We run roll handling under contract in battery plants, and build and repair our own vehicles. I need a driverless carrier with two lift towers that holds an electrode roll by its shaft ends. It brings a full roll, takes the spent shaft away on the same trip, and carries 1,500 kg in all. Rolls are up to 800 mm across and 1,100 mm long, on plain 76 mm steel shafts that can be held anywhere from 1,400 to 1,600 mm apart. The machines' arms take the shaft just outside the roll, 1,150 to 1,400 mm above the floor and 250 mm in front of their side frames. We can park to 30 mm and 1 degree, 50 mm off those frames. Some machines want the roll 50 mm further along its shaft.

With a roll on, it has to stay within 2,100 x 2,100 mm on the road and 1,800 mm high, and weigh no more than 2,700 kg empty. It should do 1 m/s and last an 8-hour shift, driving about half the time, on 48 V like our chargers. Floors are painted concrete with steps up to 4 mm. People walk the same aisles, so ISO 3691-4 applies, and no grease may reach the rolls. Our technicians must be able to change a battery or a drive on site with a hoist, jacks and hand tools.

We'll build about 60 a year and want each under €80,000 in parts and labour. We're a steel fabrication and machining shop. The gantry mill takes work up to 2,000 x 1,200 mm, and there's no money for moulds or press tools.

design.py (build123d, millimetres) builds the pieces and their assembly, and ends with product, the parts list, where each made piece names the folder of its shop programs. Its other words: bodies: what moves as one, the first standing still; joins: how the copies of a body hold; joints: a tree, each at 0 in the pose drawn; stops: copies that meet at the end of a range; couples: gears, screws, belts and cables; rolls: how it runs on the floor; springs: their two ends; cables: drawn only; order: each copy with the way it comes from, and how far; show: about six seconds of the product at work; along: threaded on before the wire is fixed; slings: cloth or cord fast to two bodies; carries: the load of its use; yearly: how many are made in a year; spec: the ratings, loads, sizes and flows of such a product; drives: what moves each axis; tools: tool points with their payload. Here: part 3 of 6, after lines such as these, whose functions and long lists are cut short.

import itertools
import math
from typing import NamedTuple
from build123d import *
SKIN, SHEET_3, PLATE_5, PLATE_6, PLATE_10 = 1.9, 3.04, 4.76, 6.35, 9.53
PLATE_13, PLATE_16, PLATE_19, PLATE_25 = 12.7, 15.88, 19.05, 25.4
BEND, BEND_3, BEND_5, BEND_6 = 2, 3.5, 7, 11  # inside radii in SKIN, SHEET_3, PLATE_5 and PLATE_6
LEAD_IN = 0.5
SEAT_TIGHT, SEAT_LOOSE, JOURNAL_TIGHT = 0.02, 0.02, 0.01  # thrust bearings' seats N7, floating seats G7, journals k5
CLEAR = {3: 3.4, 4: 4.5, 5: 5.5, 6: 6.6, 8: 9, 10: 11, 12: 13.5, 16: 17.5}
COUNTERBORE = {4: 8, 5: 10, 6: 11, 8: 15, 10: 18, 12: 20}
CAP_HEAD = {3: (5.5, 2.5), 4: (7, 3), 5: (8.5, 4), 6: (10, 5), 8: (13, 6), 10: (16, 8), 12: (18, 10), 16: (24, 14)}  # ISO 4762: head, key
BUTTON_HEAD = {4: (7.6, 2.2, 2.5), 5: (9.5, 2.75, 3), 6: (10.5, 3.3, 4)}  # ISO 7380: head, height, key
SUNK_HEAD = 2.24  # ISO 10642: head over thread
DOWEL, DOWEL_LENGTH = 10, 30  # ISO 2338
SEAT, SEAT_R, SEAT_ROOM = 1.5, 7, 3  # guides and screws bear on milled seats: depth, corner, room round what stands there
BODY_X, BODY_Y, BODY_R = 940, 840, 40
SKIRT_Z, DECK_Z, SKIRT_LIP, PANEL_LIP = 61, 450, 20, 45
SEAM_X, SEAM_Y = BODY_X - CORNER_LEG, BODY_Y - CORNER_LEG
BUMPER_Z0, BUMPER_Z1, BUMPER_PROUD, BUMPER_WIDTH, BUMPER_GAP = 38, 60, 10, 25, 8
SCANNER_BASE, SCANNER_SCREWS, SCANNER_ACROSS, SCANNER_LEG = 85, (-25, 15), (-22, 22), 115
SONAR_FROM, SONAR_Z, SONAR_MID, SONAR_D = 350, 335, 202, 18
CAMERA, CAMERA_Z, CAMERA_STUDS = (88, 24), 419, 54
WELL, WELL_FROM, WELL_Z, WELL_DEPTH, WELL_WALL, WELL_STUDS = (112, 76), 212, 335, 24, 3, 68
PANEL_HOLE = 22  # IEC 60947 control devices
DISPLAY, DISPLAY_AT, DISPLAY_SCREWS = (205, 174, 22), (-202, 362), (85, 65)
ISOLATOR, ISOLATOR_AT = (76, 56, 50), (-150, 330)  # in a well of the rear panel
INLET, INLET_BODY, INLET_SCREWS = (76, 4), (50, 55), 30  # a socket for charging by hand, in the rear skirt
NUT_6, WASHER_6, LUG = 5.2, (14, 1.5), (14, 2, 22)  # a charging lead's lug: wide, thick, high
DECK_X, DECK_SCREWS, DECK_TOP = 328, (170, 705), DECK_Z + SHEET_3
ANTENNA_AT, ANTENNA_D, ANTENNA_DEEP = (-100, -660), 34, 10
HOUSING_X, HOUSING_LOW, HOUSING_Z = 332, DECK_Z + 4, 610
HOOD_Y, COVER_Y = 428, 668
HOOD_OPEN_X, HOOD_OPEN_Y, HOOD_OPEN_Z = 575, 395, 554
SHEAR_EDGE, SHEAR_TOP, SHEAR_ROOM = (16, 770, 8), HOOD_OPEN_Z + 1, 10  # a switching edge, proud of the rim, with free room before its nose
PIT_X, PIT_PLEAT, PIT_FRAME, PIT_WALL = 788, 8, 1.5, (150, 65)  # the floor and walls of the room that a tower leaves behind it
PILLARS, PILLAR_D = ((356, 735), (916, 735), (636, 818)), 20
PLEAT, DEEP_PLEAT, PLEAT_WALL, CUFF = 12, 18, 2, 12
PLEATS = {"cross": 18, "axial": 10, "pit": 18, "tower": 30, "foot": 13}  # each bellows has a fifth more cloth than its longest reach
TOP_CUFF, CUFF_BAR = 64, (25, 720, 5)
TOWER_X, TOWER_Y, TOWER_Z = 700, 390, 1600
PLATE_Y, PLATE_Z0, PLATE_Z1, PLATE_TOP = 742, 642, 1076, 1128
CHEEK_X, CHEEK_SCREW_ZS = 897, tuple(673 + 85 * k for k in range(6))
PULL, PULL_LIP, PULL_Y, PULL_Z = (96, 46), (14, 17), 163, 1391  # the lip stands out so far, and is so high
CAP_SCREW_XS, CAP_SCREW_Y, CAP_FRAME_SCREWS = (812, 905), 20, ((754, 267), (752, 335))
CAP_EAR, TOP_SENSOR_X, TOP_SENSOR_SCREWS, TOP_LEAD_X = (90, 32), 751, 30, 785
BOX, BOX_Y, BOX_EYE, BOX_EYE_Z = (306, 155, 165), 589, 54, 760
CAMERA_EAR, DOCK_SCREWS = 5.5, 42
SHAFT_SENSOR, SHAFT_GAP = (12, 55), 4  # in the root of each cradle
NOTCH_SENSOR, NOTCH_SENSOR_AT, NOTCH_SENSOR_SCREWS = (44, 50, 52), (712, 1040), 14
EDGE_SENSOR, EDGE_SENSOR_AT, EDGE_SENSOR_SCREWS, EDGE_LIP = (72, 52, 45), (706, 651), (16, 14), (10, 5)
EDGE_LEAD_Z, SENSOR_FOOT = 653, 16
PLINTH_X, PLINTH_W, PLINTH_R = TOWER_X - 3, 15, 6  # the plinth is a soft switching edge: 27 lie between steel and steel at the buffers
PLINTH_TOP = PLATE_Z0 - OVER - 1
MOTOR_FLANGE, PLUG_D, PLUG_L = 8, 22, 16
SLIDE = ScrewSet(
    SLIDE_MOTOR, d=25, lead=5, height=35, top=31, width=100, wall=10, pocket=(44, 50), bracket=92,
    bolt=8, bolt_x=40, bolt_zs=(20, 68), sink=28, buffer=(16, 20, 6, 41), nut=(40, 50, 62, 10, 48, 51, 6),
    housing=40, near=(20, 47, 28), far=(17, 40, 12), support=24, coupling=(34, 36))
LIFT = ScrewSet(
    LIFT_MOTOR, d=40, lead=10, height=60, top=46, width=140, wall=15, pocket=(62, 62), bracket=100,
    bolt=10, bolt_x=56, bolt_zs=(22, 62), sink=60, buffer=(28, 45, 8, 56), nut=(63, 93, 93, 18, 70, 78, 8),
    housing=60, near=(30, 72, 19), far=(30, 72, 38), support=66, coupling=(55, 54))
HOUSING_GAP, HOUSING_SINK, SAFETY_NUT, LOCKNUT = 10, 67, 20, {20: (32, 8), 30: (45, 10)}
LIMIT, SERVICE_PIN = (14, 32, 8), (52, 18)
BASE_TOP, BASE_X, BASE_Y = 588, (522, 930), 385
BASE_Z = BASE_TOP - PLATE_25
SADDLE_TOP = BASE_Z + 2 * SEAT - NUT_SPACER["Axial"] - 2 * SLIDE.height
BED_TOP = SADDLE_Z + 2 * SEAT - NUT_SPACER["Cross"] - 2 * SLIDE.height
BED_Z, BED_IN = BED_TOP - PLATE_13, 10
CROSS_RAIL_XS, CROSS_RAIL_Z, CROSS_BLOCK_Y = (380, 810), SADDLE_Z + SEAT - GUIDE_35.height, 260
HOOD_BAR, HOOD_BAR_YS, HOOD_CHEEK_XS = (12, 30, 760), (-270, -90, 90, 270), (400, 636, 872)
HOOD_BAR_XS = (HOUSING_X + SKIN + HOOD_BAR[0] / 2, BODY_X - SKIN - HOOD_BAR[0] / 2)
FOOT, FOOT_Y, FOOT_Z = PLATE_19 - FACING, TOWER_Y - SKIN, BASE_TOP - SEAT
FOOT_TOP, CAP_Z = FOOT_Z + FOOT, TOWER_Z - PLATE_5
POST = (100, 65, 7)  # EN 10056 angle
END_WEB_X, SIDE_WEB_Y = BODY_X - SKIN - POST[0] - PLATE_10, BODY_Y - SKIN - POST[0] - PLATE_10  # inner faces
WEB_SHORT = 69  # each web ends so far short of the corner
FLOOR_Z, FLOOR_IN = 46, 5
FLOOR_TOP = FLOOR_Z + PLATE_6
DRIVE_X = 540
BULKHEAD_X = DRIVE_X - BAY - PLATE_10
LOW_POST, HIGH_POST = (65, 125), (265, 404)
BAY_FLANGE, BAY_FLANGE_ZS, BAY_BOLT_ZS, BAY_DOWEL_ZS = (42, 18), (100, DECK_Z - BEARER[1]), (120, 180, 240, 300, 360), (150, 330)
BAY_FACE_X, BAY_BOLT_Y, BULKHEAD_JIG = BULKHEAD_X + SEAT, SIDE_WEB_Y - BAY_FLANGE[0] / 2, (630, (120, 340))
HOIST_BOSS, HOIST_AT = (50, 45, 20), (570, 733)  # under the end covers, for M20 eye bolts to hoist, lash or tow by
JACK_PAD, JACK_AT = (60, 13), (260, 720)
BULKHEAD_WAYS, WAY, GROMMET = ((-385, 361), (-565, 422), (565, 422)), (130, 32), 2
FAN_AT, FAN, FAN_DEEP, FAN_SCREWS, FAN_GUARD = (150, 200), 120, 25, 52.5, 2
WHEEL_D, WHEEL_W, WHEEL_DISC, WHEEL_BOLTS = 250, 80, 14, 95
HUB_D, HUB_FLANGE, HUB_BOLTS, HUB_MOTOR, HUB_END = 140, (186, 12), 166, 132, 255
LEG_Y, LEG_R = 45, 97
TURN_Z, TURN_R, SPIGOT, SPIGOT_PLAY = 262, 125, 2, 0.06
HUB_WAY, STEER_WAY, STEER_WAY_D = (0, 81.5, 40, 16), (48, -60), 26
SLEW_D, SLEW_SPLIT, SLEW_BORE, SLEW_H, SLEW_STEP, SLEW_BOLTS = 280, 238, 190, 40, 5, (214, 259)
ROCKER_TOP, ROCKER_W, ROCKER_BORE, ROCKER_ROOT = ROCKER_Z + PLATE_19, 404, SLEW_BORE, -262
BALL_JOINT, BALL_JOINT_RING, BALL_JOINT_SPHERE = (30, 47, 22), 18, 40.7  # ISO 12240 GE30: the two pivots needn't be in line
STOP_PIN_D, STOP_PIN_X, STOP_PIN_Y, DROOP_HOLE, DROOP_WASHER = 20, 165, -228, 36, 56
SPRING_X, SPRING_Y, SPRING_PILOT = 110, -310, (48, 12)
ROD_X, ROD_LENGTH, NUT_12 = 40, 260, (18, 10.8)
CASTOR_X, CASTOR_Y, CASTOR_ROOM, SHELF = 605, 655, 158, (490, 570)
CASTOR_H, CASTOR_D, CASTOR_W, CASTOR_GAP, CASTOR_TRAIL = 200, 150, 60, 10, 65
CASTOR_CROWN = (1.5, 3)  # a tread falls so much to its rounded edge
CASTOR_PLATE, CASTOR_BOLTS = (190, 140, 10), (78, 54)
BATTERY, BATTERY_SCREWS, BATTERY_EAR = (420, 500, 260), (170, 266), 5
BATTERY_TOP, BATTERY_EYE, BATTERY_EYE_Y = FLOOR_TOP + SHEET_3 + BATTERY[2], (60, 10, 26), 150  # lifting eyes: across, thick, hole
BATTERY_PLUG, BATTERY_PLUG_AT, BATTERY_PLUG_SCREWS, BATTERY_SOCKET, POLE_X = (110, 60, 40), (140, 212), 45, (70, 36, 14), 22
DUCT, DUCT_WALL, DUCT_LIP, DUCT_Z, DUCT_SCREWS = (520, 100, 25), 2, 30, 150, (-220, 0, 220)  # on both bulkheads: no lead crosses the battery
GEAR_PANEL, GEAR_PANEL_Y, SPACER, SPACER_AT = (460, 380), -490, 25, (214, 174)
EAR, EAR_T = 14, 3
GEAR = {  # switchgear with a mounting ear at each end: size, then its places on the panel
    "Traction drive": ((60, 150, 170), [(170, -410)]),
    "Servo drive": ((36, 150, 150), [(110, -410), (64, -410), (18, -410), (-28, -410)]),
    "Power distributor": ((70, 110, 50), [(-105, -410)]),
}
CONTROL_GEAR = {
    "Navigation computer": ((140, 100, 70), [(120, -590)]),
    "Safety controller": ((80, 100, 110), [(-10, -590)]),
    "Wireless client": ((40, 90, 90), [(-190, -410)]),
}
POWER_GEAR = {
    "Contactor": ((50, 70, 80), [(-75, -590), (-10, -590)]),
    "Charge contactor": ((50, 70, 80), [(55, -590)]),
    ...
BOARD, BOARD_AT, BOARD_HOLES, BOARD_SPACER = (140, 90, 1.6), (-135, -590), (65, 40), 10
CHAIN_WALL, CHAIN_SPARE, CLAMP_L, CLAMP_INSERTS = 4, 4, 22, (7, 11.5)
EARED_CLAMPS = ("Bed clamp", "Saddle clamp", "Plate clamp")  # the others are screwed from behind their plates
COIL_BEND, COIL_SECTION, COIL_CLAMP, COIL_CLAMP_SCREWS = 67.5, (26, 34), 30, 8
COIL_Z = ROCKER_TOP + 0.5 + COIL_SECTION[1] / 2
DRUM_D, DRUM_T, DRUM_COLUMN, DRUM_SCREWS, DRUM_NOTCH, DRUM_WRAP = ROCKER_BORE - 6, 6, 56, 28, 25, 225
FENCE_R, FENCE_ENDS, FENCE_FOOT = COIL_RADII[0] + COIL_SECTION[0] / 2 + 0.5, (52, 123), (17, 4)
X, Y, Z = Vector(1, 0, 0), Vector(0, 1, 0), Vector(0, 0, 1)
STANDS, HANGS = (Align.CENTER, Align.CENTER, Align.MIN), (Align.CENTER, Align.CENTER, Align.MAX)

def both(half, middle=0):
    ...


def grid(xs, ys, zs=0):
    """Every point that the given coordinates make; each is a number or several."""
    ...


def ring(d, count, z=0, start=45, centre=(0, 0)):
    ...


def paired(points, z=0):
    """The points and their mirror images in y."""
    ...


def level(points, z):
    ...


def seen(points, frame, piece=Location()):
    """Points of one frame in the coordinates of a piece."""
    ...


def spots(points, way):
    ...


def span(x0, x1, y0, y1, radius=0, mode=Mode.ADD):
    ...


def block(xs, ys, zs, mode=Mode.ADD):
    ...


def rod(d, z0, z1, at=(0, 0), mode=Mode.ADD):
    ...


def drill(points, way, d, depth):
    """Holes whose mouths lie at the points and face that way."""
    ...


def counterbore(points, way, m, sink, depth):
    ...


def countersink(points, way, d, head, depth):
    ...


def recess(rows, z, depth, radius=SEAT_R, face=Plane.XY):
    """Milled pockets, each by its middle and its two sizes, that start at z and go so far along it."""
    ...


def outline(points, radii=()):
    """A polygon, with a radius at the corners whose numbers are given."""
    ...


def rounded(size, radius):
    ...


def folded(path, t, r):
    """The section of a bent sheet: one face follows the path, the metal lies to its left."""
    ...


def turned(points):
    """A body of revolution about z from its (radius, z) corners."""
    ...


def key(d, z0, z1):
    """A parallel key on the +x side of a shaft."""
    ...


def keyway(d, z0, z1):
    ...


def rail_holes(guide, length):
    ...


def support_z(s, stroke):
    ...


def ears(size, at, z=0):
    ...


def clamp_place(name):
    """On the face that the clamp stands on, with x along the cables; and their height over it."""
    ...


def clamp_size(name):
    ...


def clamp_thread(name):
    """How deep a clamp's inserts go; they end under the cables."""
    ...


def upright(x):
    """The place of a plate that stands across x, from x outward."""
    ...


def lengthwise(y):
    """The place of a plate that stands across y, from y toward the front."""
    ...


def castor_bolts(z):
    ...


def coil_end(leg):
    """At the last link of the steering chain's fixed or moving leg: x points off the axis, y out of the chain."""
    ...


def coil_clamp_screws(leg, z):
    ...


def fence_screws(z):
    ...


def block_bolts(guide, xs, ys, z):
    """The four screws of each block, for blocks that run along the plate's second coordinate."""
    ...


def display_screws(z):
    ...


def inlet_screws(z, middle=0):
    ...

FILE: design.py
# ---------------------------------------------------------------- Middle bay
def battery_screws(z):
    return grid(both(BATTERY_SCREWS[0]), both(BATTERY_SCREWS[1]), z)


def make_battery_tray():
    half = BATTERY[0] / 2 + BEND_3 + SHEET_3
    with BuildPart() as tray:
        extrude(Plane.XZ * folded([(-half, 45), (-half, 0), (half, 0), (half, 45)], SHEET_3, BEND_3), BATTERY_SCREWS[1] + 16, both=True)
        drill(battery_screws(SHEET_3), Z, CLEAR[6] + 0.4, SHEET_3)
    return tray.part


def spacer_spots(z):
    return grid(both(SPACER_AT[0]), both(SPACER_AT[1], GEAR_PANEL_Y), z)


def board_holes(z, at=BOARD_AT):
    return grid(both(BOARD_HOLES[0], at[0]), both(BOARD_HOLES[1], at[1]), z)


def gear_panel(gear):
    with BuildPart() as panel:
        with BuildSketch():
            span(*both(GEAR_PANEL[0] / 2), *both(GEAR_PANEL[1] / 2, GEAR_PANEL_Y), 8)
        extrude(amount=PLATE_6)
        drill(spacer_spots(PLATE_6), Z, CLEAR[6] + 0.4, PLATE_6)
        drill([p for size, places in (GEAR | gear).values() for at in places for p in ears(size, at, PLATE_6)], Z, 5, PLATE_6)
        if gear is CONTROL_GEAR:
            drill(board_holes(PLATE_6), Z, 3, PLATE_6)
    return panel.part


def make_control_panel():
    return gear_panel(CONTROL_GEAR)


def make_power_panel():
    return gear_panel(POWER_GEAR)


def make_relay_board():
    with BuildPart() as board:
        Box(*BOARD, align=STANDS)
        drill(board_holes(BOARD[2], (0, 0)), Z, 3.2, BOARD[2])
    return board.part


# ---------------------------------------------------------------- Bought: fasteners
def key_socket(top, size, depth):
    extrude(Pos(0, 0, top) * outline([p[:2] for p in ring(size / math.cos(math.pi / 6), 6, start=0)]), -depth, mode=Mode.SUBTRACT)


def make_cap_screw(m, length):
    head, flats = CAP_HEAD[m]
    with BuildPart() as screw:
        turned([(0, -length), (m / 2, -length), (m / 2, 0), (head / 2, 0), (head / 2, m), (0, m)])
        key_socket(m, flats, 0.55 * m)
    return screw.part


def make_button_screw(m, length):
    head, high, flats = BUTTON_HEAD[m]
    with BuildPart() as screw:
        turned([(0, -length), (m / 2, -length), (m / 2, 0), (head / 2, 0), (head / 2, 0.3 * high), (0.38 * head, 0.7 * high), (0.24 * head, high),
                (0, high)])
        key_socket(high, flats, 0.6 * high)
    return screw.part


def make_sunk_screw(m, length):
    head = m * SUNK_HEAD
    with BuildPart() as screw:
        turned([(0, -length), (m / 2, -length), (m / 2, (m - head) / 2), (head / 2, 0), (0, 0)])
        key_socket(0, 0.63 * m, 0.4 * m)
    return screw.part


def make_set_screw():
    with BuildPart() as screw:
        rod(6, -12, 0)
        key_socket(0, 3, 3.1)
    return screw.part


def hexagon(flats, z0, z1):
    extrude(Pos(0, 0, z0) * outline([p[:2] for p in ring(flats / math.cos(math.pi / 6), 6, start=0)]), z1 - z0)


def make_nut(m, flats, high):
    with BuildPart() as nut:
        hexagon(flats, 0, high)
        rod(m, 0, high, mode=Mode.SUBTRACT)
    return nut.part


def make_stud():
    with BuildPart() as stud:
        rod(4, 0, 10)
    return stud.part


def make_dowel():
    with BuildPart() as dowel:
        turned([(0, 0), (DOWEL / 2 - 1, 0), (DOWEL / 2, 1), (DOWEL / 2, DOWEL_LENGTH - 1), (DOWEL / 2 - 1, DOWEL_LENGTH), (0, DOWEL_LENGTH)])
    return dowel.part


def make_washer(bore, outside, thick):
    with BuildPart() as washer:
        rod(outside, 0, thick)
        rod(bore, 0, thick, mode=Mode.SUBTRACT)
    return washer.part


def make_spring_rod():
    with BuildPart() as stud:
        rod(12, -ROD_LENGTH, 0)
    return stud.part


def make_ball_joint_ring(outer):
    """Origin in the middle of the sphere."""
    bore, outside, wide = BALL_JOINT
    with BuildPart() as race:
        if outer:
            rod(outside, *both(BALL_JOINT_RING / 2))
            Sphere(BALL_JOINT_SPHERE / 2 + 0.05, mode=Mode.SUBTRACT)
        else:
            rod(outside, *both(wide / 2))
            Sphere(BALL_JOINT_SPHERE / 2, mode=Mode.INTERSECT)
            rod(bore, *both(wide / 2), mode=Mode.SUBTRACT)
    return race.part


def make_spacer(m, flats, high, stud):
    with BuildPart() as spacer:
        hexagon(flats, 0, high)
        rod(m, -stud, 0)
        rod(m, high - 2.5 * m, high, mode=Mode.SUBTRACT)
    return spacer.part


# ---------------------------------------------------------------- Bought: guides, screws and drives
def rail_profile(g, play=0):
    w, h = g.rail_w / 2 + play, g.rail_h
    half = [(w, -play), (w, 0.3 * h + play), (0.7 * w, 0.45 * h + play), (0.7 * w, 0.6 * h - play), (w, 0.75 * h - play), (w, h - 3 + play),
            (w - 3, h + play)]
    return Plane.XZ * outline([*half, *((-x, z) for x, z in reversed(half))])


def make_rail(g, length):
    with BuildPart() as rail:
        extrude(rail_profile(g), length / 2, both=True)
        counterbore(grid(0, rail_holes(g, length), g.rail_h), Z, g.m, g.sink, g.rail_h)
    return rail.part


def make_guide_block(g):
    with BuildPart() as carriage:
        block(both(g.block_w / 2), both(g.body_l / 2), (8, g.height))
        block(both(g.block_w / 2 - 1), both(g.block_l / 2), (8, g.height - 5))  # end caps with wipers
        extrude(rail_profile(g, 0.05), g.block_l, both=True, mode=Mode.SUBTRACT)
        drill(block_bolts(g, 0, 0, g.height), Z, g.block_m, g.thread)
    return carriage.part


def plug_spot(motor):
    """The mouth of a gearmotor's socket, which stands on its -x side."""
    if motor.angled:
        return (-motor.motor / 2 - PLUG_D / 2 - 1, 0, -motor.length + 36)
    return (-motor.motor / 2 - PLUG_L, 0, -motor.length + 50)


def make_gearmotor(motor):
    bolts = ring(motor.bolts, 4)
    with BuildPart() as case:
        extrude(Pos(0, 0, -motor.gear_l) * rounded((motor.motor, motor.motor), 4), motor.gear_l + 25 - motor.length)
        drill(bolts, Z, COUNTERBORE[motor.m] + 3, motor.length)  # corner reliefs for the key
        extrude(rounded((motor.flange, motor.flange), 4), -MOTOR_FLANGE)
        drill(bolts, Z, CLEAR[motor.m], MOTOR_FLANGE)
        rod(motor.gear_d, -motor.gear_l, -MOTOR_FLANGE)
        rod(motor.motor - 6, -motor.length, 25 - motor.length)  # brake and encoder
        rod(motor.pilot - 0.04, 0, 3)
        x, _, z = plug_spot(motor)
        with Locations(*spots([(x, 0, z)], Z if motor.angled else X)):
            Cylinder(PLUG_D / 2, PLUG_L + 10 * motor.angled, align=STANDS)
        if motor.angled:
            block((x, 0), both(8), (z + 8, z + 24))
        rod(motor.shaft + 0.1, -25, 3, mode=Mode.SUBTRACT)
        rod(motor.shaft + 10.1, -20.05, -9.95, mode=Mode.SUBTRACT)
    return case.part


def make_gearmotor_shaft(motor):
    with BuildPart() as shaft:
        rod(motor.shaft, -24, motor.shaft_l)
        rod(motor.shaft + 10, -20, -10)
        key(motor.shaft, motor.shaft_l / 2 - 2, motor.shaft_l - 2)
    return shaft.part


def screw_thread(s, stroke):
    """Where the locknut's thread lies."""
    top = support_z(s, stroke) + s.support
    return (top, top + 14) if s is LIFT else (s.bracket - s.near[2] - 10, s.bracket - s.near[2])

def make_ball_screw(s, stroke):
    end = support_z(s, stroke)
    with BuildPart() as screw:
        rod(s.motor.shaft, s.motor.shaft_l + 3, s.bracket)
        key(s.motor.shaft, s.motor.shaft_l + 5, s.motor.shaft_l + s.coupling[1] / 2)
        if s is LIFT:
            rod(s.near[0] + JOURNAL_TIGHT, s.bracket - s.near[2] - 3, screw_thread(s, stroke)[0])
            rod(s.near[0], *screw_thread(s, stroke))
            rod(s.d, s.bracket, end + s.support - s.far[2])
        else:
            rod(s.near[0], *screw_thread(s, stroke))
            rod(s.near[0] + JOURNAL_TIGHT, s.bracket - s.near[2], s.bracket)
            rod(s.d, s.bracket, end - 2)
            rod(s.far[0] + 6, end - 2, end + 4)
            rod(s.far[0] + JOURNAL_TIGHT, end, end + s.far[2] + 6)
    return screw.part


def make_ball_nut(s):
    """Origin on the flange's seat; the body points to +z."""
    body, length, rim, thick, flats, bolts, m = s.nut
    with BuildPart() as nut:
        rod(rim, -thick, 0)
        block(*((both(flats / 2), both(rim))[:: 1 if s is LIFT else -1]), (-thick, 0), Mode.INTERSECT)
        rod(body - 0.04, 0, length - thick)
        if s is LIFT:
            rod(body - 2, -thick - SAFETY_NUT, -thick)
        rod(s.d + 0.1, -length, length, mode=Mode.SUBTRACT)
        drill(ring(bolts, 4), Z, CLEAR[m], thick)
    return nut.part


def make_bearing_ring(size, outer):
    bore, outside, wide = size
    split = bore + (outside - bore) * (0.32 if size is SLIDE.far else 0.5)
    with BuildPart() as race:
        rod(outside if outer else split, 0, wide)
        rod(split + 0.2 if outer else bore, 0, wide, mode=Mode.SUBTRACT)
        if size is LIFT.near:  # the ball track, which keeps the floating ring with the other
            play = 0.05 if outer else 0
            rod(split + 4 + 4 * play, wide / 3 - play, 2 * wide / 3 + play, mode=Mode.SUBTRACT if outer else Mode.ADD)
            rod(bore, 0, wide, mode=Mode.SUBTRACT)
    return race.part


def make_locknut(bore):
    outside, wide = LOCKNUT[bore]
    with BuildPart() as nut:
        rod(outside, 0, wide)
        rod(bore, 0, wide, mode=Mode.SUBTRACT)
        with PolarLocations(outside / 2, 4):
            Box(4, 4, wide, align=STANDS, mode=Mode.SUBTRACT)
    return nut.part


def make_coupling(s):
    outside, length = s.coupling
    with BuildPart() as coupling:
        for side in (-1, 1):
            rod(outside, side * 3, side * length / 2)
        rod(outside - 5, -3, 3)
        rod(s.motor.shaft, -length / 2, length / 2, mode=Mode.SUBTRACT)
        keyway(s.motor.shaft, -length / 2, length / 2)
    return coupling.part


def make_buffer(s):
    d, high, m, _ = s.buffer
    with BuildPart() as buffer:
        rod(d, 0, high)
        rod(m, -m - 2, 0)
    return buffer.part


def make_limit_sensor():
    with BuildPart() as sensor:
        Box(*LIMIT, align=STANDS)
        drill([(0, 0, LIMIT[2])], Z, 8.5, 3)
        drill([(0, 0, LIMIT[2])], Z, CLEAR[4], LIMIT[2])
    return sensor.part


def make_slewing_ring(outer):
    split = SLEW_SPLIT / 2
    with BuildPart() as race:
        if outer:
            turned([(split + 0.1, SLEW_STEP), (SLEW_D / 2 - 0.04, SLEW_STEP), (SLEW_D / 2 - 0.04, SLEW_H), (split + 0.1, SLEW_H), (split + 0.1, 24),
                    (split + 4.1, 20), (split + 0.1, 16)])
            drill(ring(SLEW_BOLTS[1], 6, SLEW_H, 0), Z, 8, 18)
        else:
            turned([(SLEW_BORE / 2, LEAD_IN), (SLEW_BORE / 2 + LEAD_IN, 0), (split, 0), (split, 16), (split + 4, 20), (split, 24), (split, SLEW_H - SLEW_STEP),
                    (SLEW_BORE / 2, SLEW_H - SLEW_STEP)])
            drill(ring(SLEW_BOLTS[0], 6, 0, 0), -Z, 8, 18)
    return race.part


def make_hub_motor():
    """Origin in the middle of the wheel; z runs along the axle, y up."""
    seat_z = LEG_Y + PLATE_25
    with BuildPart() as case:
        rod(HUB_D - 0.06, WHEEL_DISC * 2 - WHEEL_W / 2 + 0.5, seat_z)
        rod(HUB_FLANGE[0], seat_z, seat_z + HUB_FLANGE[1])
        rod(HUB_MOTOR, seat_z, HUB_END - 45)
        rod(HUB_MOTOR - 14, seat_z, HUB_END)  # brake and encoder
        block(both(30), (0, 120), (135, 195))  # terminal box
        block(both(6), (0, 95), (HUB_END - 24, HUB_END - 16))  # the brake's hand release, for towing
        drill(ring(HUB_BOLTS, 6, seat_z, 0), -Z, CLEAR[8], HUB_FLANGE[1])
        rod(60.1, -WHEEL_W, 30, mode=Mode.SUBTRACT)
        rod(80.1, 4.95, 20.05, mode=Mode.SUBTRACT)
    return case.part


def make_hub_flange():
    face = WHEEL_DISC - WHEEL_W / 2
    with BuildPart() as hub:
        rod(120, face, face + WHEEL_DISC)
        rod(60, face - 10, 29)
        rod(80, 5, 20)
        drill(ring(WHEEL_BOLTS, 6, face, 0), -Z, 10, WHEEL_DISC)
    return hub.part


def make_drive_wheel():
    r, half = WHEEL_D / 2, WHEEL_W / 2
    with BuildPart() as wheel:
        turned([(30.03, -half), (r - 4, -half), (r, 4 - half), (r, half - 4), (r - 4, half), (80, half), (80, WHEEL_DISC - half),
                (30.03, WHEEL_DISC - half)])
        drill(ring(WHEEL_BOLTS, 6, -half, 0), -Z, CLEAR[10], WHEEL_DISC)
    return wheel.part


def make_castor_plate():
    with BuildPart() as plate:
        extrude(rounded(CASTOR_PLATE[:2], 10), -CASTOR_PLATE[2])
        rod(120, -24, 0)
        drill(castor_bolts(0), Z, CLEAR[12], CASTOR_PLATE[2])
        rod(80.1, -24, -12, mode=Mode.SUBTRACT)
        rod(96.1, -20.05, -11.95, mode=Mode.SUBTRACT)
    return plate.part


def make_castor_fork():
    """Origin on the floor, under the swivel."""
    axle, top, inside = CASTOR_D / 2, CASTOR_H - 25, CASTOR_GAP / 2 + CASTOR_W + 0.3
    with BuildPart() as fork:
        extrude(Plane.XZ * outline([(50, top), (-60, top), (-CASTOR_TRAIL - 28, axle - 22), (-CASTOR_TRAIL + 12, axle - 22), (50, top - 30)],
                                   [(12, (2, 3))]), inside + 8, both=True)
        block(both(CASTOR_D), both(inside), (0, top - 12), Mode.SUBTRACT)
        rod(80, top, CASTOR_H - 12)
        rod(96, CASTOR_H - 20, CASTOR_H - 12)
        with Locations(*spots([(-CASTOR_TRAIL, 0, axle)], Y)):
            Cylinder(12.5, 2 * inside + 24)
            Cylinder(20, CASTOR_GAP - 0.6)
    return fork.part


def make_castor_wheel():
    """The tread is crowned, so that it scrubs little as it swivels."""
    r, half, (fall, edge) = CASTOR_D / 2, CASTOR_W / 2, CASTOR_CROWN
    with BuildPart() as wheel:
        with BuildSketch(Plane.XZ) as tread:
            with BuildLine():
                Polyline((r - fall, -half), (12.55, -half), (12.55, half), (r - fall, half))
                ThreePointArc((r - fall, half), (r, 0), (r - fall, -half))
            make_face()
            fillet(tread.vertices().group_by(Axis.X)[-1], edge)
        revolve(axis=Axis.Z)
    return wheel.part


# ---------------------------------------------------------------- Bought: bellows and bumper
def pleats(length, count, end, depth=PLEAT):
    """(place, depth) of each fold of a bellows."""
    return [(0, end), (1, end), *((1 + (length - 2) * k / (2 * count), 0 if k % 2 else depth) for k in range(1, 2 * count)), (length - 1, end),
            (length, end)]


def channel(half, deep, inset, wall=PLEAT_WALL):
    """A U whose back lies on y = 0 and whose legs run to -y."""
    w, i = half - inset, inset + wall
    return outline([(-w, -deep), (-w, -inset - 2), (2 - w, -inset), (w - 2, -inset), (w, -inset - 2), (w, -deep), (w - wall, -deep),
                    (w - wall, -i - 1), (w - wall - 1, -i), (wall + 1 - w, -i), (wall - w, -i - 1), (wall - w, -deep)])


def make_cross_bellows():
    """Origin in the middle of its top edge, at the hood; a cuff reaches under hood and end cover."""
    length = COVER_Y - HOOD_Y
    folds = [(-CUFF, SKIN), *pleats(length, PLEATS["cross"], SKIN)[1:-1], (length + CUFF, SKIN)]
    with BuildPart() as bellows:
        loft([Pos(0, 0, z) * channel((BODY_X - HOUSING_X) / 2, HOUSING_Z - HOUSING_LOW, inset) for z, inset in folds], ruled=True)
    return bellows.part


def make_tower_bellows():
    """Origin in the middle of the lift plate's top edge; y looks at the roll."""
    length, deep = CAP_Z - PLATE_TOP, CHEEK_X - TOWER_X
    with BuildPart() as bellows:
        loft([Pos(0, 0, 3 + z) * channel(TOWER_Y, deep, inset) for z, inset in pleats(length - 9, PLEATS["tower"], 0)[1:-1]], ruled=True)
        extrude(channel(TOWER_Y, deep, 0, 18), 4)
        extrude(Pos(0, 0, length) * channel(TOWER_Y, deep, 0, 18), -7)
        extrude(Pos(0, 0, length) * channel(TOWER_Y, deep, 0, TOP_CUFF), -PLEAT_WALL)
        drill([(y, TOWER_X - x, length) for x, y, _ in paired(CAP_FRAME_SCREWS)], Z, CLEAR[5], PLEAT_WALL)
        block(both(TOWER_Y), both(3, TOWER_X - TOP_LEAD_X), (length - 5.5, length), Mode.SUBTRACT)
    return bellows.part


def make_foot_bellows():
    """Origin under the middle of the lift plate's face; it lies closed behind the plinth and opens as the plate rises."""
    inset = PLINTH_X + PLINTH_W + 1 - TOWER_X
    half = FOOT_Y - PLINTH_W - 1 + inset
    with BuildPart() as bellows:
        folds = pleats(PLATE_Z0 - FOOT_TOP, PLEATS["foot"], 0, DEEP_PLEAT)
        loft([Pos(0, 0, -z) * channel(half, CHEEK_X - TOWER_X, inset + depth, 2 * PLEAT_WALL) for z, depth in folds], ruled=True)
    return bellows.part


def make_axial_bellows():
    """Origin under the hood's edge."""
    length = PLINTH_X - HOOD_OPEN_X
    top = [(-CUFF, 0), *((x, -depth) for x, depth in pleats(length, PLEATS["axial"], 0)[1:])]
    with BuildPart() as bellows:
        extrude(Plane.XZ * outline([*top, (length, -PLEAT - 4), (length - 1, -PLEAT - 4), *((x, z - 3) for x, z in reversed(top[:-1]))]),
                HOOD_OPEN_Y - 2, both=True)
    return bellows.part


def make_pit_bellows():
    """Its crests lie level with the apron's rim. It ends in a flat cuff, whose frame on the hood bar stays under the switching edge."""
    end, foot, low = HOOD_BAR_XS[1] - HOOD_BAR[0] / 2, SADDLE_TOP + HOOD_BAR[1] - CUFF, HOOD_OPEN_Z - PIT_PLEAT
    folds = pleats(BODY_X - SKIN - SHEAR_EDGE[0] - SHEAR_ROOM - PIT_X, PLEATS["pit"], PIT_PLEAT, PIT_PLEAT)
    top = [*((PIT_X + x, HOOD_OPEN_Z - depth) for x, depth in folds[:-1]), (end, low)]
    with BuildPart() as bellows:
        extrude(Plane.XZ * outline([*top, *((x, z - PLEAT_WALL) for x, z in reversed(top))]), HOOD_OPEN_Y - 2, both=True)
        block((PIT_X, PIT_X + PIT_FRAME), both(BASE_Y), (low - PLEAT_WALL, BASE_Z))
        block((PIT_X, PIT_X + CUFF), both(BASE_Y), (BASE_Z - PIT_FRAME, BASE_Z))
        block((end - PIT_FRAME, end), both(HOOD_BAR[2] / 2), (foot, low))
    return bellows.part


def make_shear_edge():
    """A switching edge inside the apron: a tower that closes the pit pushes a finger on to its nose, and stops."""
    wide, long, high = SHEAR_EDGE
    with BuildPart() as edge:
        extrude(Plane.XZ * outline([(0, 0), (-wide, 0), (-wide, -high), (0, -high)], [(3.5, (1, 2))]), long / 2, both=True)
    return edge.part


def make_plinth_edge():
    """A switching edge stands on the foot as its plinth, under lift plate and cheeks: it stops a lift that comes down on a hand."""
    inside, half = PLINTH_X + PLINTH_W, FOOT_Y - PLINTH_W
    plan = [(CHEEK_X, FOOT_Y), (PLINTH_X, FOOT_Y), (PLINTH_X, -FOOT_Y), (CHEEK_X, -FOOT_Y), (CHEEK_X, -half), (inside, -half), (inside, half), (CHEEK_X, half)]
    with BuildPart() as edge:
        extrude(outline(plan, [(PLINTH_R, (1, 2)), (1, (5, 6))]), PLINTH_TOP - FOOT_TOP)
        fillet(edge.edges().group_by(Axis.Z)[-1], 3)
    return edge.part


def make_bumper():
    def plan(proud, z0, z1, mode):
        extrude(Pos(0, 0, z0) * rounded((2 * (BODY_X + proud), 2 * (BODY_Y + proud)), BODY_R + proud), z1 - z0, mode=mode)

    with BuildPart() as bumper:
        plan(BUMPER_PROUD, BUMPER_Z0, BUMPER_Z1, Mode.ADD)
        fillet(bumper.edges().filter_by(Plane.XY), 4)
        plan(BUMPER_PROUD - BUMPER_WIDTH, BUMPER_Z0, BUMPER_Z1, Mode.SUBTRACT)
        plan(-FLOOR_IN, FLOOR_Z, FLOOR_TOP, Mode.SUBTRACT)  # it grips the floor plate's edge
        block(both(2 * BODY_X), (-BUMPER_GAP / 2, 2 * BODY_Y), (0, DECK_Z), Mode.SUBTRACT)
    return bumper.part


# ---------------------------------------------------------------- Bought: sensors and controls. In a panel, z = 0 is its outer face.
def make_scanner():
    with BuildPart() as scanner:
        extrude(Pos(0, 0, -SCANNER_BASE) * outline([(-55, -45), (45, -45), (45, 45), (-55, 45)], [(40, (1, 2)), (5, (0, 3))]), SCANNER_BASE - 28)
        turned([(0, -28), (38, -28), (38, -20), (29, -20), (36, 16), (36, 20), (0, 22)])
        drill(grid(SCANNER_SCREWS, SCANNER_ACROSS, -SCANNER_BASE), -Z, 5, 9)
    return scanner.part


def make_window_unit(size, back=3):
    """A lens that fills a cut-out, with a rim that is bonded behind the skin."""
    with BuildPart() as unit:
        extrude(Pos(0, 0, -SKIN) * rounded(size, 2), SKIN + 0.5)
        extrude(Pos(0, 0, -SKIN) * rounded((size[0] + 16, size[1] + 14), 3), -3)
        extrude(Pos(0, 0, -SKIN) * rounded(size, 2), -back)
    return unit.part


def make_depth_camera():
    with BuildPart() as camera:
        extrude(Pos(0, 0, 1) * rounded(CAMERA, CAMERA[1] / 2 - 0.1), -27)
        block(both(CAMERA_STUDS + 7), both(CAMERA[1] / 2), (-SKIN - 3, -SKIN))
        drill(grid(both(CAMERA_STUDS), 0), Z, CLEAR[4], 6)
        drill(grid((-28, 0, 28), 0, 1), Z, 11, 1.5)
    return camera.part


def make_sonar():
    with BuildPart() as sonar:
        rod(SONAR_D + 4, 0, 2)
        rod(SONAR_D, -40, 0)
    return sonar.part


def make_stop_button():
    with BuildPart() as button:
        turned([(0, -38), (PANEL_HOLE / 2, -38), (PANEL_HOLE / 2, 0), (15, 0), (15, 16), (20, 16), (20, 26), (17, 31), (9, 34), (0, 34)])
    return button.part


def make_stop_collar():
    with BuildPart() as collar:
        turned([(PANEL_HOLE / 2 + 0.2, 0), (31, 0), (31, 10), (28, 10), (26, 2), (PANEL_HOLE / 2 + 0.2, 2)])
    return collar.part


def make_key_switch():
    with BuildPart() as switch:
        turned([(0, -45), (PANEL_HOLE / 2, -45), (PANEL_HOLE / 2, 0), (18, 0), (18, 6), (15, 7), (15, 26), (13, 28), (0, 28)])
        block(both(1.2), both(6), (22, 28), Mode.SUBTRACT)
    return switch.part


def make_reset_button():
    with BuildPart() as button:
        turned([(0, -40), (PANEL_HOLE / 2, -40), (PANEL_HOLE / 2, 0), (15, 0), (14, 8), (11.5, 8), (11.5, 6), (0, 6)])
    return button.part


def make_isolator():
    with BuildPart() as switch:
        extrude(Pos(0, 0, -WELL_WALL) * rounded(ISOLATOR[:2], 8), -ISOLATOR[2])
        rod(PANEL_HOLE, -WELL_WALL, 9)
        block(both(4), both(9), (9, WELL_DEPTH))
    return switch.part


def make_display():
    with BuildPart() as display:
        extrude(rounded(DISPLAY[:2], 5), DISPLAY[2])
        chamfer(display.edges().group_by(Axis.Z)[-1], 2)
        block(both(77), both(48), (DISPLAY[2] - 1.5, DISPLAY[2]), Mode.SUBTRACT)
        block(both(40), both(22), (-18, 0))
        drill(seen(display_screws(0), Pos(-DISPLAY_AT[0], -DISPLAY_AT[1])), -Z, 4, 9)
    return display.part


def make_pull():
    wide, high = PULL[0] - 8.2, PULL[1] - 8.2
    with BuildPart() as pull:
        extrude(rounded(PULL, 4), 3)
        extrude(rounded((wide, high), 3), -18)
        (out, deep), top = PULL_LIP, PULL[1] / 2 - 1
        lip = [(top, 3), (top - deep / 2, out), (top - deep, out), (top - deep, out - 3), (top - deep / 2 - 1.5, out - 3), (top - deep / 2 + 2, 3)]
        extrude(Plane.YZ * outline(lip, [(5, (1,)), (1, (2, 3))]), PULL[0] / 2 - 3, both=True)
        for side in (-1, 1):  # barbs behind the sheet
            extrude(Plane.YZ * outline([(side * high / 2, -SKIN - 0.05), (side * (high / 2 + 0.6), -SKIN - 0.05), (side * high / 2, -8)]), 10,
                    both=True)
        extrude(Pos(0, -4, 3) * rounded((wide - 4, high - 12), 2), -19, mode=Mode.SUBTRACT)
        block(both(wide / 2 - 2), both(high / 2 - 1.5), (-16, -1), Mode.SUBTRACT)
    return pull.part


def make_antenna():
    r, barb, low = ANTENNA_D / 2 - 0.05, -SHEET_3 - 0.05, -ANTENNA_DEEP
    with BuildPart() as puck:
        turned([(0, 1.5), (r + 3, 1.5), (r + 4, 0), (r, 0), (r, barb), (r + 0.6, barb), (r - 1, low), (r - 2, low), (r - 2, 0), (r - 4, 0), (r - 4, low),
                (0, low)])
    return puck.part


def make_top_sensor():
    with BuildPart() as sensor:
        extrude(rounded((CAP_EAR[0] - 2, CAP_EAR[1] - 4), 4), -22)
        drill(grid(both(TOP_SENSOR_SCREWS), 0), Z, 5, 9)
        drill(grid(both(14), 0, -22), -Z, 14, 1.5)
        block(both(5, CAP_EAR[0] / 2 + 2), both(4), (-14, -4))  # its plug stands up beside the ear
        rod(12, -16, 11, (CAP_EAR[0] / 2 + 7, 0))
    return sensor.part


def guarded_sensor(size, screws, looks):
    """An optical sensor in its guard; it stands on z = 0, with a window in each end that is named."""
    with BuildPart() as sensor:
        extrude(rounded(size[:2], 2), size[2])
        counterbore(level(screws, size[2]), Z, 5, size[2] - SENSOR_FOOT, size[2])
        for end in looks:
            block((end * (size[0] / 2 - 4), end * size[0] / 2), both(14), both(14, size[2] - 22), Mode.SUBTRACT)
    return sensor.part


def make_notch_sensor():
    """It looks off the wing's tip, for what stands in the cross slide's way."""
    with BuildPart() as sensor:
        add(guarded_sensor(NOTCH_SENSOR, grid(0, both(NOTCH_SENSOR_SCREWS)), [1]))
        for side in (-1, 1):  # the heads of the screws that hold it in its guard
            with Locations(*spots(grid(both(12), side * NOTCH_SENSOR[1] / 2, NOTCH_SENSOR[2] - 14), Y * side)):
                Cylinder(4, 3, align=STANDS)
    return sensor.part


def make_edge_sensor():
    wide, high, deep = EDGE_SENSOR
    with BuildPart() as sensor:
        add(guarded_sensor(EDGE_SENSOR, grid(both(EDGE_SENSOR_SCREWS[0]), -EDGE_SENSOR_SCREWS[1]), [-1, 1]))
        block(both(wide / 2 - 2), (-high / 2 - EDGE_LIP[0], -high / 2), (deep - EDGE_LIP[1], deep))  # the guard's lip
    return sensor.part


def make_shaft_sensor():
    """Origin on its face."""
    with BuildPart() as sensor:
        rod(SHAFT_SENSOR[0], -SHAFT_SENSOR[1], 0)
    return sensor.part


def make_docking_camera():
    with BuildPart() as camera:
        block(both(50), both(12), (0, CAMERA_EAR))
        block(both(30), both(22), (0, 95))
        rod(42, 95, BOX[2] - 20)
        drill([(0, 0, BOX[2] - 20)], Z, 34, 3)
        drill(grid(both(DOCK_SCREWS), 0, CAMERA_EAR), Z, CLEAR[4], CAMERA_EAR)
    return camera.part


# ---------------------------------------------------------------- Bought: supply and switchgear
def plug_screws(z, at=(0, 0)):
    return grid(both(BATTERY_PLUG_SCREWS, at[0]), at[1], z)


def make_battery():
    """With its plug drawn and its four screws out, it is hoisted straight up by its two eyes."""
    (wide, long, high), (across, thick, hole) = BATTERY, BATTERY_EYE
    with BuildPart() as battery:
        extrude(rounded((wide, long), 8), high)
        block(both(wide / 2 - 15), both(BATTERY_SCREWS[1] + EAR), (0, BATTERY_EAR))
        drill(battery_screws(BATTERY_EAR), Z, CLEAR[6] + 0.4, BATTERY_EAR)
        for y in both(BATTERY_EYE_Y):
            with BuildSketch(Plane.XZ.offset(y)):
                span(*both(across / 2), high, high + across / 2)
                with Locations((0, high + across / 2)):
                    Circle(across / 2)
                    Circle(hole / 2, mode=Mode.SUBTRACT)
            extrude(amount=thick / 2, both=True)
        recess([(*BATTERY_PLUG_AT, *BATTERY_SOCKET[:2])], high, -BATTERY_SOCKET[2])
        drill(plug_screws(high, BATTERY_PLUG_AT), Z, 6, 12)
    return battery.part


def make_battery_plug():
    """Its keyed nose holds both poles and the management's bus."""
    (wide, long, high), (*nose, deep) = BATTERY_PLUG, BATTERY_SOCKET
    with BuildPart() as plug:
        extrude(rounded((wide, long), 8), high)
        extrude(rounded([v - 0.6 for v in nose], SEAT_R), 1 - deep)
        counterbore(plug_screws(high), Z, 6, high - 10, high)
    return plug.part


def make_cable_duct():
    long, wide, deep = DUCT
    with BuildPart() as duct:
        Box(*DUCT, align=STANDS)
        block(both(long / 2), both(wide / 2 - DUCT_WALL), (DUCT_WALL, deep - DUCT_WALL), Mode.SUBTRACT)
        block(both(long / 2), both(wide / 2 - DUCT_LIP), (DUCT_WALL, deep), Mode.SUBTRACT)
        drill(grid(DUCT_SCREWS, 0, DUCT_WALL), Z, CLEAR[5], DUCT_WALL)
    return duct.part


def make_charging_socket():
    """A sprung lid covers its sunk contacts."""
    (side, thick), (d, deep) = INLET, INLET_BODY
    with BuildPart() as inlet:
        extrude(rounded((side, side), 8), thick)
        rod(d, -deep, 0)
        rod(d + 6, thick, BUMPER_PROUD)
        block(both(10), (d / 2, side / 2 - 2), (thick, BUMPER_PROUD))
        drill(inlet_screws(thick), Z, CLEAR[4], thick)
    return inlet.part


def make_switchgear(size, fins=False):
    wide, long, high = size
    with BuildPart() as gear:
        extrude(rounded((wide, long), 3), high)
        block(both(wide / 2 - 3), both(long / 2 + EAR), (0, EAR_T))
        drill(ears(size, (0, 0), EAR_T), Z, CLEAR[5], EAR_T)
        if fins:
            with Locations(*grid(-wide / 2, list(range(-60, 61, 20)), 8)):
                Box(16, 12, high, align=STANDS, mode=Mode.SUBTRACT)
    return gear.part


def make_chain_clamp(name):
    """A chain's end bracket, in which the cables are tied down."""
    (long, wide, high), middle = clamp_size(name), clamp_place(name)[1]
    with BuildPart() as clamp:
        if name in EARED_CLAMPS:
            block(both(long / 2), both(wide / 2 + EAR), (0, EAR_T))
            drill(ears((long, wide), (0, 0), EAR_T), Z, CLEAR[5], EAR_T)
        Box(long, wide, high, align=STANDS)
        block(both(long / 2), both(wide / 2 - CHAIN_WALL), both(high - middle - CHAIN_WALL, middle), Mode.SUBTRACT)
        if name not in EARED_CLAMPS:
            drill(grid(0, both(CLAMP_INSERTS[0])), -Z, 5, clamp_thread(name))
    return clamp.part


def make_coil_clamp():
    """An end bracket of the steering's chain, about the middle of the last link; it is screwed down through its floor."""
    (wide, high), foot = COIL_SECTION, ROCKER_TOP - COIL_Z
    with BuildPart() as clamp:
        block(both(wide / 2), (0, COIL_CLAMP), (foot, high / 2))
        block(both(wide / 2 - CHAIN_WALL), (0, COIL_CLAMP), (CHAIN_WALL - high / 2, high / 2), Mode.SUBTRACT)
        countersink(grid(0, both(COIL_CLAMP_SCREWS, COIL_CLAMP / 2), CHAIN_WALL - high / 2), Z, CLEAR[4], 4 * SUNK_HEAD, high)
    return clamp.part


def make_grommet(size, radius, wall):
    with BuildPart() as grommet:
        extrude(rounded(size, radius), wall)
        for z, way in ((0, -1), (wall, 1)):
            extrude(Pos(0, 0, z) * rounded([v + 2 * GROMMET for v in size], radius + GROMMET), way * GROMMET)
        extrude(Pos(0, 0, -GROMMET) * rounded([v - 2 * GROMMET for v in size], radius - GROMMET), wall + 2 * GROMMET, mode=Mode.SUBTRACT)
    return grommet.part


def make_round_grommet():
    with BuildPart() as grommet:
        rod(STEER_WAY_D, 0, PLATE_19)
        for z in (-GROMMET, PLATE_19):
            rod(STEER_WAY_D + 2 * GROMMET, z, z + GROMMET)
        rod(STEER_WAY_D - 2 * GROMMET, -GROMMET, PLATE_19 + GROMMET, mode=Mode.SUBTRACT)
    return grommet.part


def make_cable_lug():
    """A right-angled lug: its barrel stands beside the stud."""
    wide, thick, high = LUG
    with BuildPart() as lug:
        rod(wide, 0, thick)
        block((0, wide), both(5), (0, thick))
        rod(12, 0, high, (wide, 0))
        rod(CLEAR[6], 0, thick, mode=Mode.SUBTRACT)
    return lug.part


def fan_screws(z):
    return grid(both(FAN_SCREWS), both(FAN_SCREWS), z)


def make_fan_guard():
    with BuildPart() as guard:
        with BuildSketch():
            for r in range(FAN // 2 - 2, 9, -8):
                Circle(r)
                Circle(r - 2, mode=Mode.SUBTRACT)
            for turn in both(45):
                Rectangle(2 * math.sqrt(2) * FAN_SCREWS, 2, rotation=turn)
            with Locations(*fan_screws(0)):
                Circle(5)
        extrude(amount=FAN_GUARD)
        drill(fan_screws(FAN_GUARD), Z, CLEAR[4], FAN_GUARD)
    return guard.part


def make_fan():
    with BuildPart() as fan:
        extrude(rounded((FAN, FAN), 6), FAN_DEEP)
        rod(FAN - 6, 0, FAN_DEEP, mode=Mode.SUBTRACT)
        rod(44, 0, 23)
        block(both(FAN / 2 - 1), both(3), (0, 3))
        block(both(3), both(FAN / 2 - 1), (0, 3))
        drill(fan_screws(FAN_DEEP), Z, CLEAR[4], FAN_DEEP)
    return fan.part


# ---------------------------------------------------------------- Assembly
# Screws in metal are set with medium threadlocker; those of wheels, pivots, guides and towers are torqued and marked.
places, order, joins = {}, [], []
bodies = {"chassis": []}
joints, couples, stops, drives, slings, springs, wheels, tools, loaded_liners = ([] for _ in range(9))
HERE, FLIP, HALF_TURN = Location(), Rot(180, 0, 0), Rot(0, 0, 180)


class Bench:
    """A place of work: its frame, the body that its copies ride on, and the steps done at it."""

    def __init__(self, frame, body, steps):
        self.frame, self.body, self.steps = frame, body, steps

    def at(self, place=HERE, body=None):
        return Bench(self.frame * place, body or self.body, self.steps)

    def aside(self, place=HERE, body=None):
        return Bench(self.frame * place, body or self.body, [])

    def point(self, *p):
        return [round(v, 3) for v in (self.frame * Pos(*p)).position]

    def way(self, v):
        return [round(c, 6) + 0.0 for c in (self.frame * Pos(v)).position - self.frame.position]

    def copy(self, piece, place=HERE, body=None):
        places.setdefault(piece, []).append(self.frame * place)
        name = f"{piece}-{len(places[piece])}"
        bodies.setdefault(body or self.body, []).append(name)
        return name

    def step(self, names, way=Z, travel=100, then=()):
        """The way in, told from the place outward; then: further straight moves."""
        moves = {"path": [self.way(v) for v in (way * travel, *then)]} if then else {"from": self.way(way), "travel": travel}
        self.steps.append({"put": names, **moves})
        return names

    def put(self, piece, place=HERE, way=Z, travel=100, body=None, then=()):
        return self.step([self.copy(piece, place, body)], way, travel, then)[0]

    def screw(self, piece, points, way, travel=None, then=()):
        """Screws whose heads bear at the points and look that way."""
        return self.step([self.copy(piece, spot) for spot in spots(points, way)], way, travel or int(piece.rpartition("x")[2]) + 5, then)

    def take(self, other, name, way=Z, travel=100, then=()):
        """Fits what was built aside."""
        name = f"{name} {next(group_numbers)}"
        self.steps.append({"group": name, "steps": other.steps})
        self.step(["@" + name], way, travel, then)


group_numbers = itertools.count(1)


def join(kind, first, *others):
    joins.extend([first, other, kind] for other in others)


def latest(piece, back=0):
    return f"{piece}-{len(places[piece]) - back}"


def hinge(name, on, bench, at, axis, **more):
    joints.append({"name": name, "type": "hinge", "on": on, "moves": name, "at": bench.point(*at), "axis": axis, **more})


def weld_module(s):
    """MIG fillet welds in a jig. The module, 1670 x 935, then goes on the gantry, where rail pads, screw seats and, with the angle head,
    the bulkhead's seats and dowel holes are cut in one set-up."""
    floor = s.put("Floor plate", Pos(0, 0, FLOOR_Z))
    webs = [s.put("Side web", lengthwise(y), Y * side) for side, y in ((-1, -SIDE_WEB_Y), (1, SIDE_WEB_Y + PLATE_10))]
    join("weld", bulkhead := s.put("Bulkhead", upright(BULKHEAD_X), Z, 420), floor, *webs)
    join("weld", floor, *webs, end := s.put("End web", upright(END_WEB_X), X))
    corner_webs, pedestals = [], []
    for side, web in zip((-1, 1), webs):
        out = Vector(1, side, 0).normalized()
        place = Plane((END_WEB_X - WEB_SHORT / 2, side * (SIDE_WEB_Y - WEB_SHORT / 2), 0), Z.cross(out), out).location
        corner_webs.append(s.put("Corner web", place, out))
        shelf = s.put("Castor seat", Pos(0, 0, CASTOR_H) if side > 0 else Pos(0, 0, CASTOR_H + PLATE_16) * FLIP, Z, 220)
        pedestals.append(s.put("Castor pedestal", Pos(CASTOR_X, side * CASTOR_Y, CASTOR_H + PLATE_16), Z, 200))
        join("weld", shelf, web, end, pedestals[-1])
    join("weld", floor, *corner_webs, *(s.put("Jack pad", Pos(*p) * FLIP, -Z, 20) for p in paired([JACK_AT], FLOOR_Z)))
    join("weld", bed := s.put("Bed", Pos(0, 0, BED_Z), Z), bulkhead, end, *webs, *corner_webs, *pedestals)
    for side, web in zip((-1, 1), webs):
        for post, (z0, z1) in (("Low post", LOW_POST), ("High post", HIGH_POST)):
            for at, out, wall in (((SEAM_X, side * (BODY_Y - SKIN), z0), Y * side, web), ((BODY_X - SKIN, side * SEAM_Y, z0), X, end)):
                turn = Pos(0, 0, z1 - z0) * FLIP if post == "Low post" and out == -Y else HERE  # its long leg keeps clear of the castor
                join("weld", s.put(post, Plane(at, -out, Z).location * turn * Pos(0, -POST[1] / 2), out, 120), wall)
    join("weld", bed, *(s.put("Cross pad", Pos(x, 0, BED_TOP) * Rot(0, 0, 90)) for x in CROSS_RAIL_XS))
    join("weld", bed, *(s.put("Cover pillar", Pos(*p)) for p in paired(PILLARS, BED_TOP)))
    join("weld", bed, *(s.put("Hoist boss", Pos(*p)) for p in paired([HOIST_AT], BED_TOP)))
    join("weld", bed, *(s.put("Spring pilot", Pos(x, SPRING_Y, BED_Z) * FLIP, -Z, 30) for x in both(SPRING_X, DRIVE_X)))
    join("weld", bed, s.put("Droop pin", Pos(DRIVE_X - STOP_PIN_X, STOP_PIN_Y, BED_Z) * FLIP, -Z, 30))


def build_frame(sides):
    """Both bay webs are pushed on to the first module by their dowels, and the second module on to them."""
    weld_module(sides[0])
    for s, way in zip(sides, (-X, X)):
        w = s.aside()
        web = w.put("Bay web", lengthwise(-SIDE_WEB_Y))
        faces = [w.at(Pos(side * BAY_FACE_X, -BAY_BOLT_Y) * turn) for side, turn in ((1, HERE), (-1, HALF_TURN))]
        flanges = [face.put("Bay flange", HERE, Z, 350) for face in faces]
        join("weld", web, *flanges)
        join("weld", w.put("Deck bearer", Pos(0, -DECK_SCREWS[1], DECK_Z)), *flanges)
        for face, bar in zip(faces, flanges):
            join("press", bar, *face.screw("Dowel", grid(-BAY_FLANGE[1], 0, BAY_DOWEL_ZS), X, 40))
        s.take(w, "bay web", way, 100)
    weld_module(module := sides[1].aside())
    sides[1].take(module, "end module", X, 100)
    for s, side in itertools.product(sides, (-1, 1)):
        s.screw("Cap screw M10x25", grid(side * (BULKHEAD_X + PLATE_10), -BAY_BOLT_Y, BAY_BOLT_ZS), X * side, then=[Y * 100, -Z * 420])


def fit_castor(bench, name):
    """Origin on the floor under the swivel; every fork trails to -x."""
    swivel, wheel, trail = f"{name} swivel", f"{name} wheel", bench.at(HALF_TURN if bench.way(X)[0] < 0 else HERE)
    plate = bench.at(Pos(0, 0, CASTOR_H))
    tyres = [trail.copy("Castor wheel", Pos(-CASTOR_TRAIL, y, CASTOR_D / 2) * Rot(90, 0, 0), wheel) for y in both((CASTOR_W + CASTOR_GAP) / 2)]
    bench.step([plate.copy("Castor plate"), trail.copy("Castor fork", HERE, swivel), *tyres], -Z, 220)
    for side in (-1, 1):  # the fork is swung aside for each pair
        pair = [p for p in castor_bolts(-CASTOR_PLATE[2]) if p[0] * side > 0]
        plate.screw("Cap screw M12x25", pair, -Z, 26, [X * side * 75, -Z * 200])
    hinge(swivel, bench.body, trail, (0, 0, CASTOR_H - 16), [0, 0, 1])
    hinge(wheel, swivel, trail, (-CASTOR_TRAIL, 0, CASTOR_D / 2), [0, 1, 0])  # the twins turn together
    wheels.append([wheel, *tyres])

def fit_steering_chain(r, t):
    """The benches ride on the rocker and on the turning plate."""
    floor, foot = COIL_Z - COIL_SECTION[1] / 2 + CHAIN_WALL, TURN_Z + PLATE_19
    drum = t.aside()
    drum.put("Chain drum", Pos(0, 0, foot))
    for bench, piece, leg in ((r, "Rocker clamp", 0), (drum, "Drum clamp", 1)):
        bench.put(piece, coil_end(leg), Z, 40)
        bench.screw("Sunk screw M4x16", coil_clamp_screws(leg, floor), Z, 50)
    drum.screw("Nut M4", coil_clamp_screws(1, ROCKER_TOP - DRUM_T), -Z, 15)
    t.take(drum, "chain drum", Z, 70)
    t.screw("Cap screw M5x16", ring(DRUM_SCREWS, 3, foot + DRUM_T), Z, 100)
    r.put("Chain fence", Pos(0, 0, ROCKER_TOP), Z, 40)
    r.screw("Cap screw M5x12", fence_screws(ROCKER_TOP + FENCE_FOOT[1]), Z, 45)
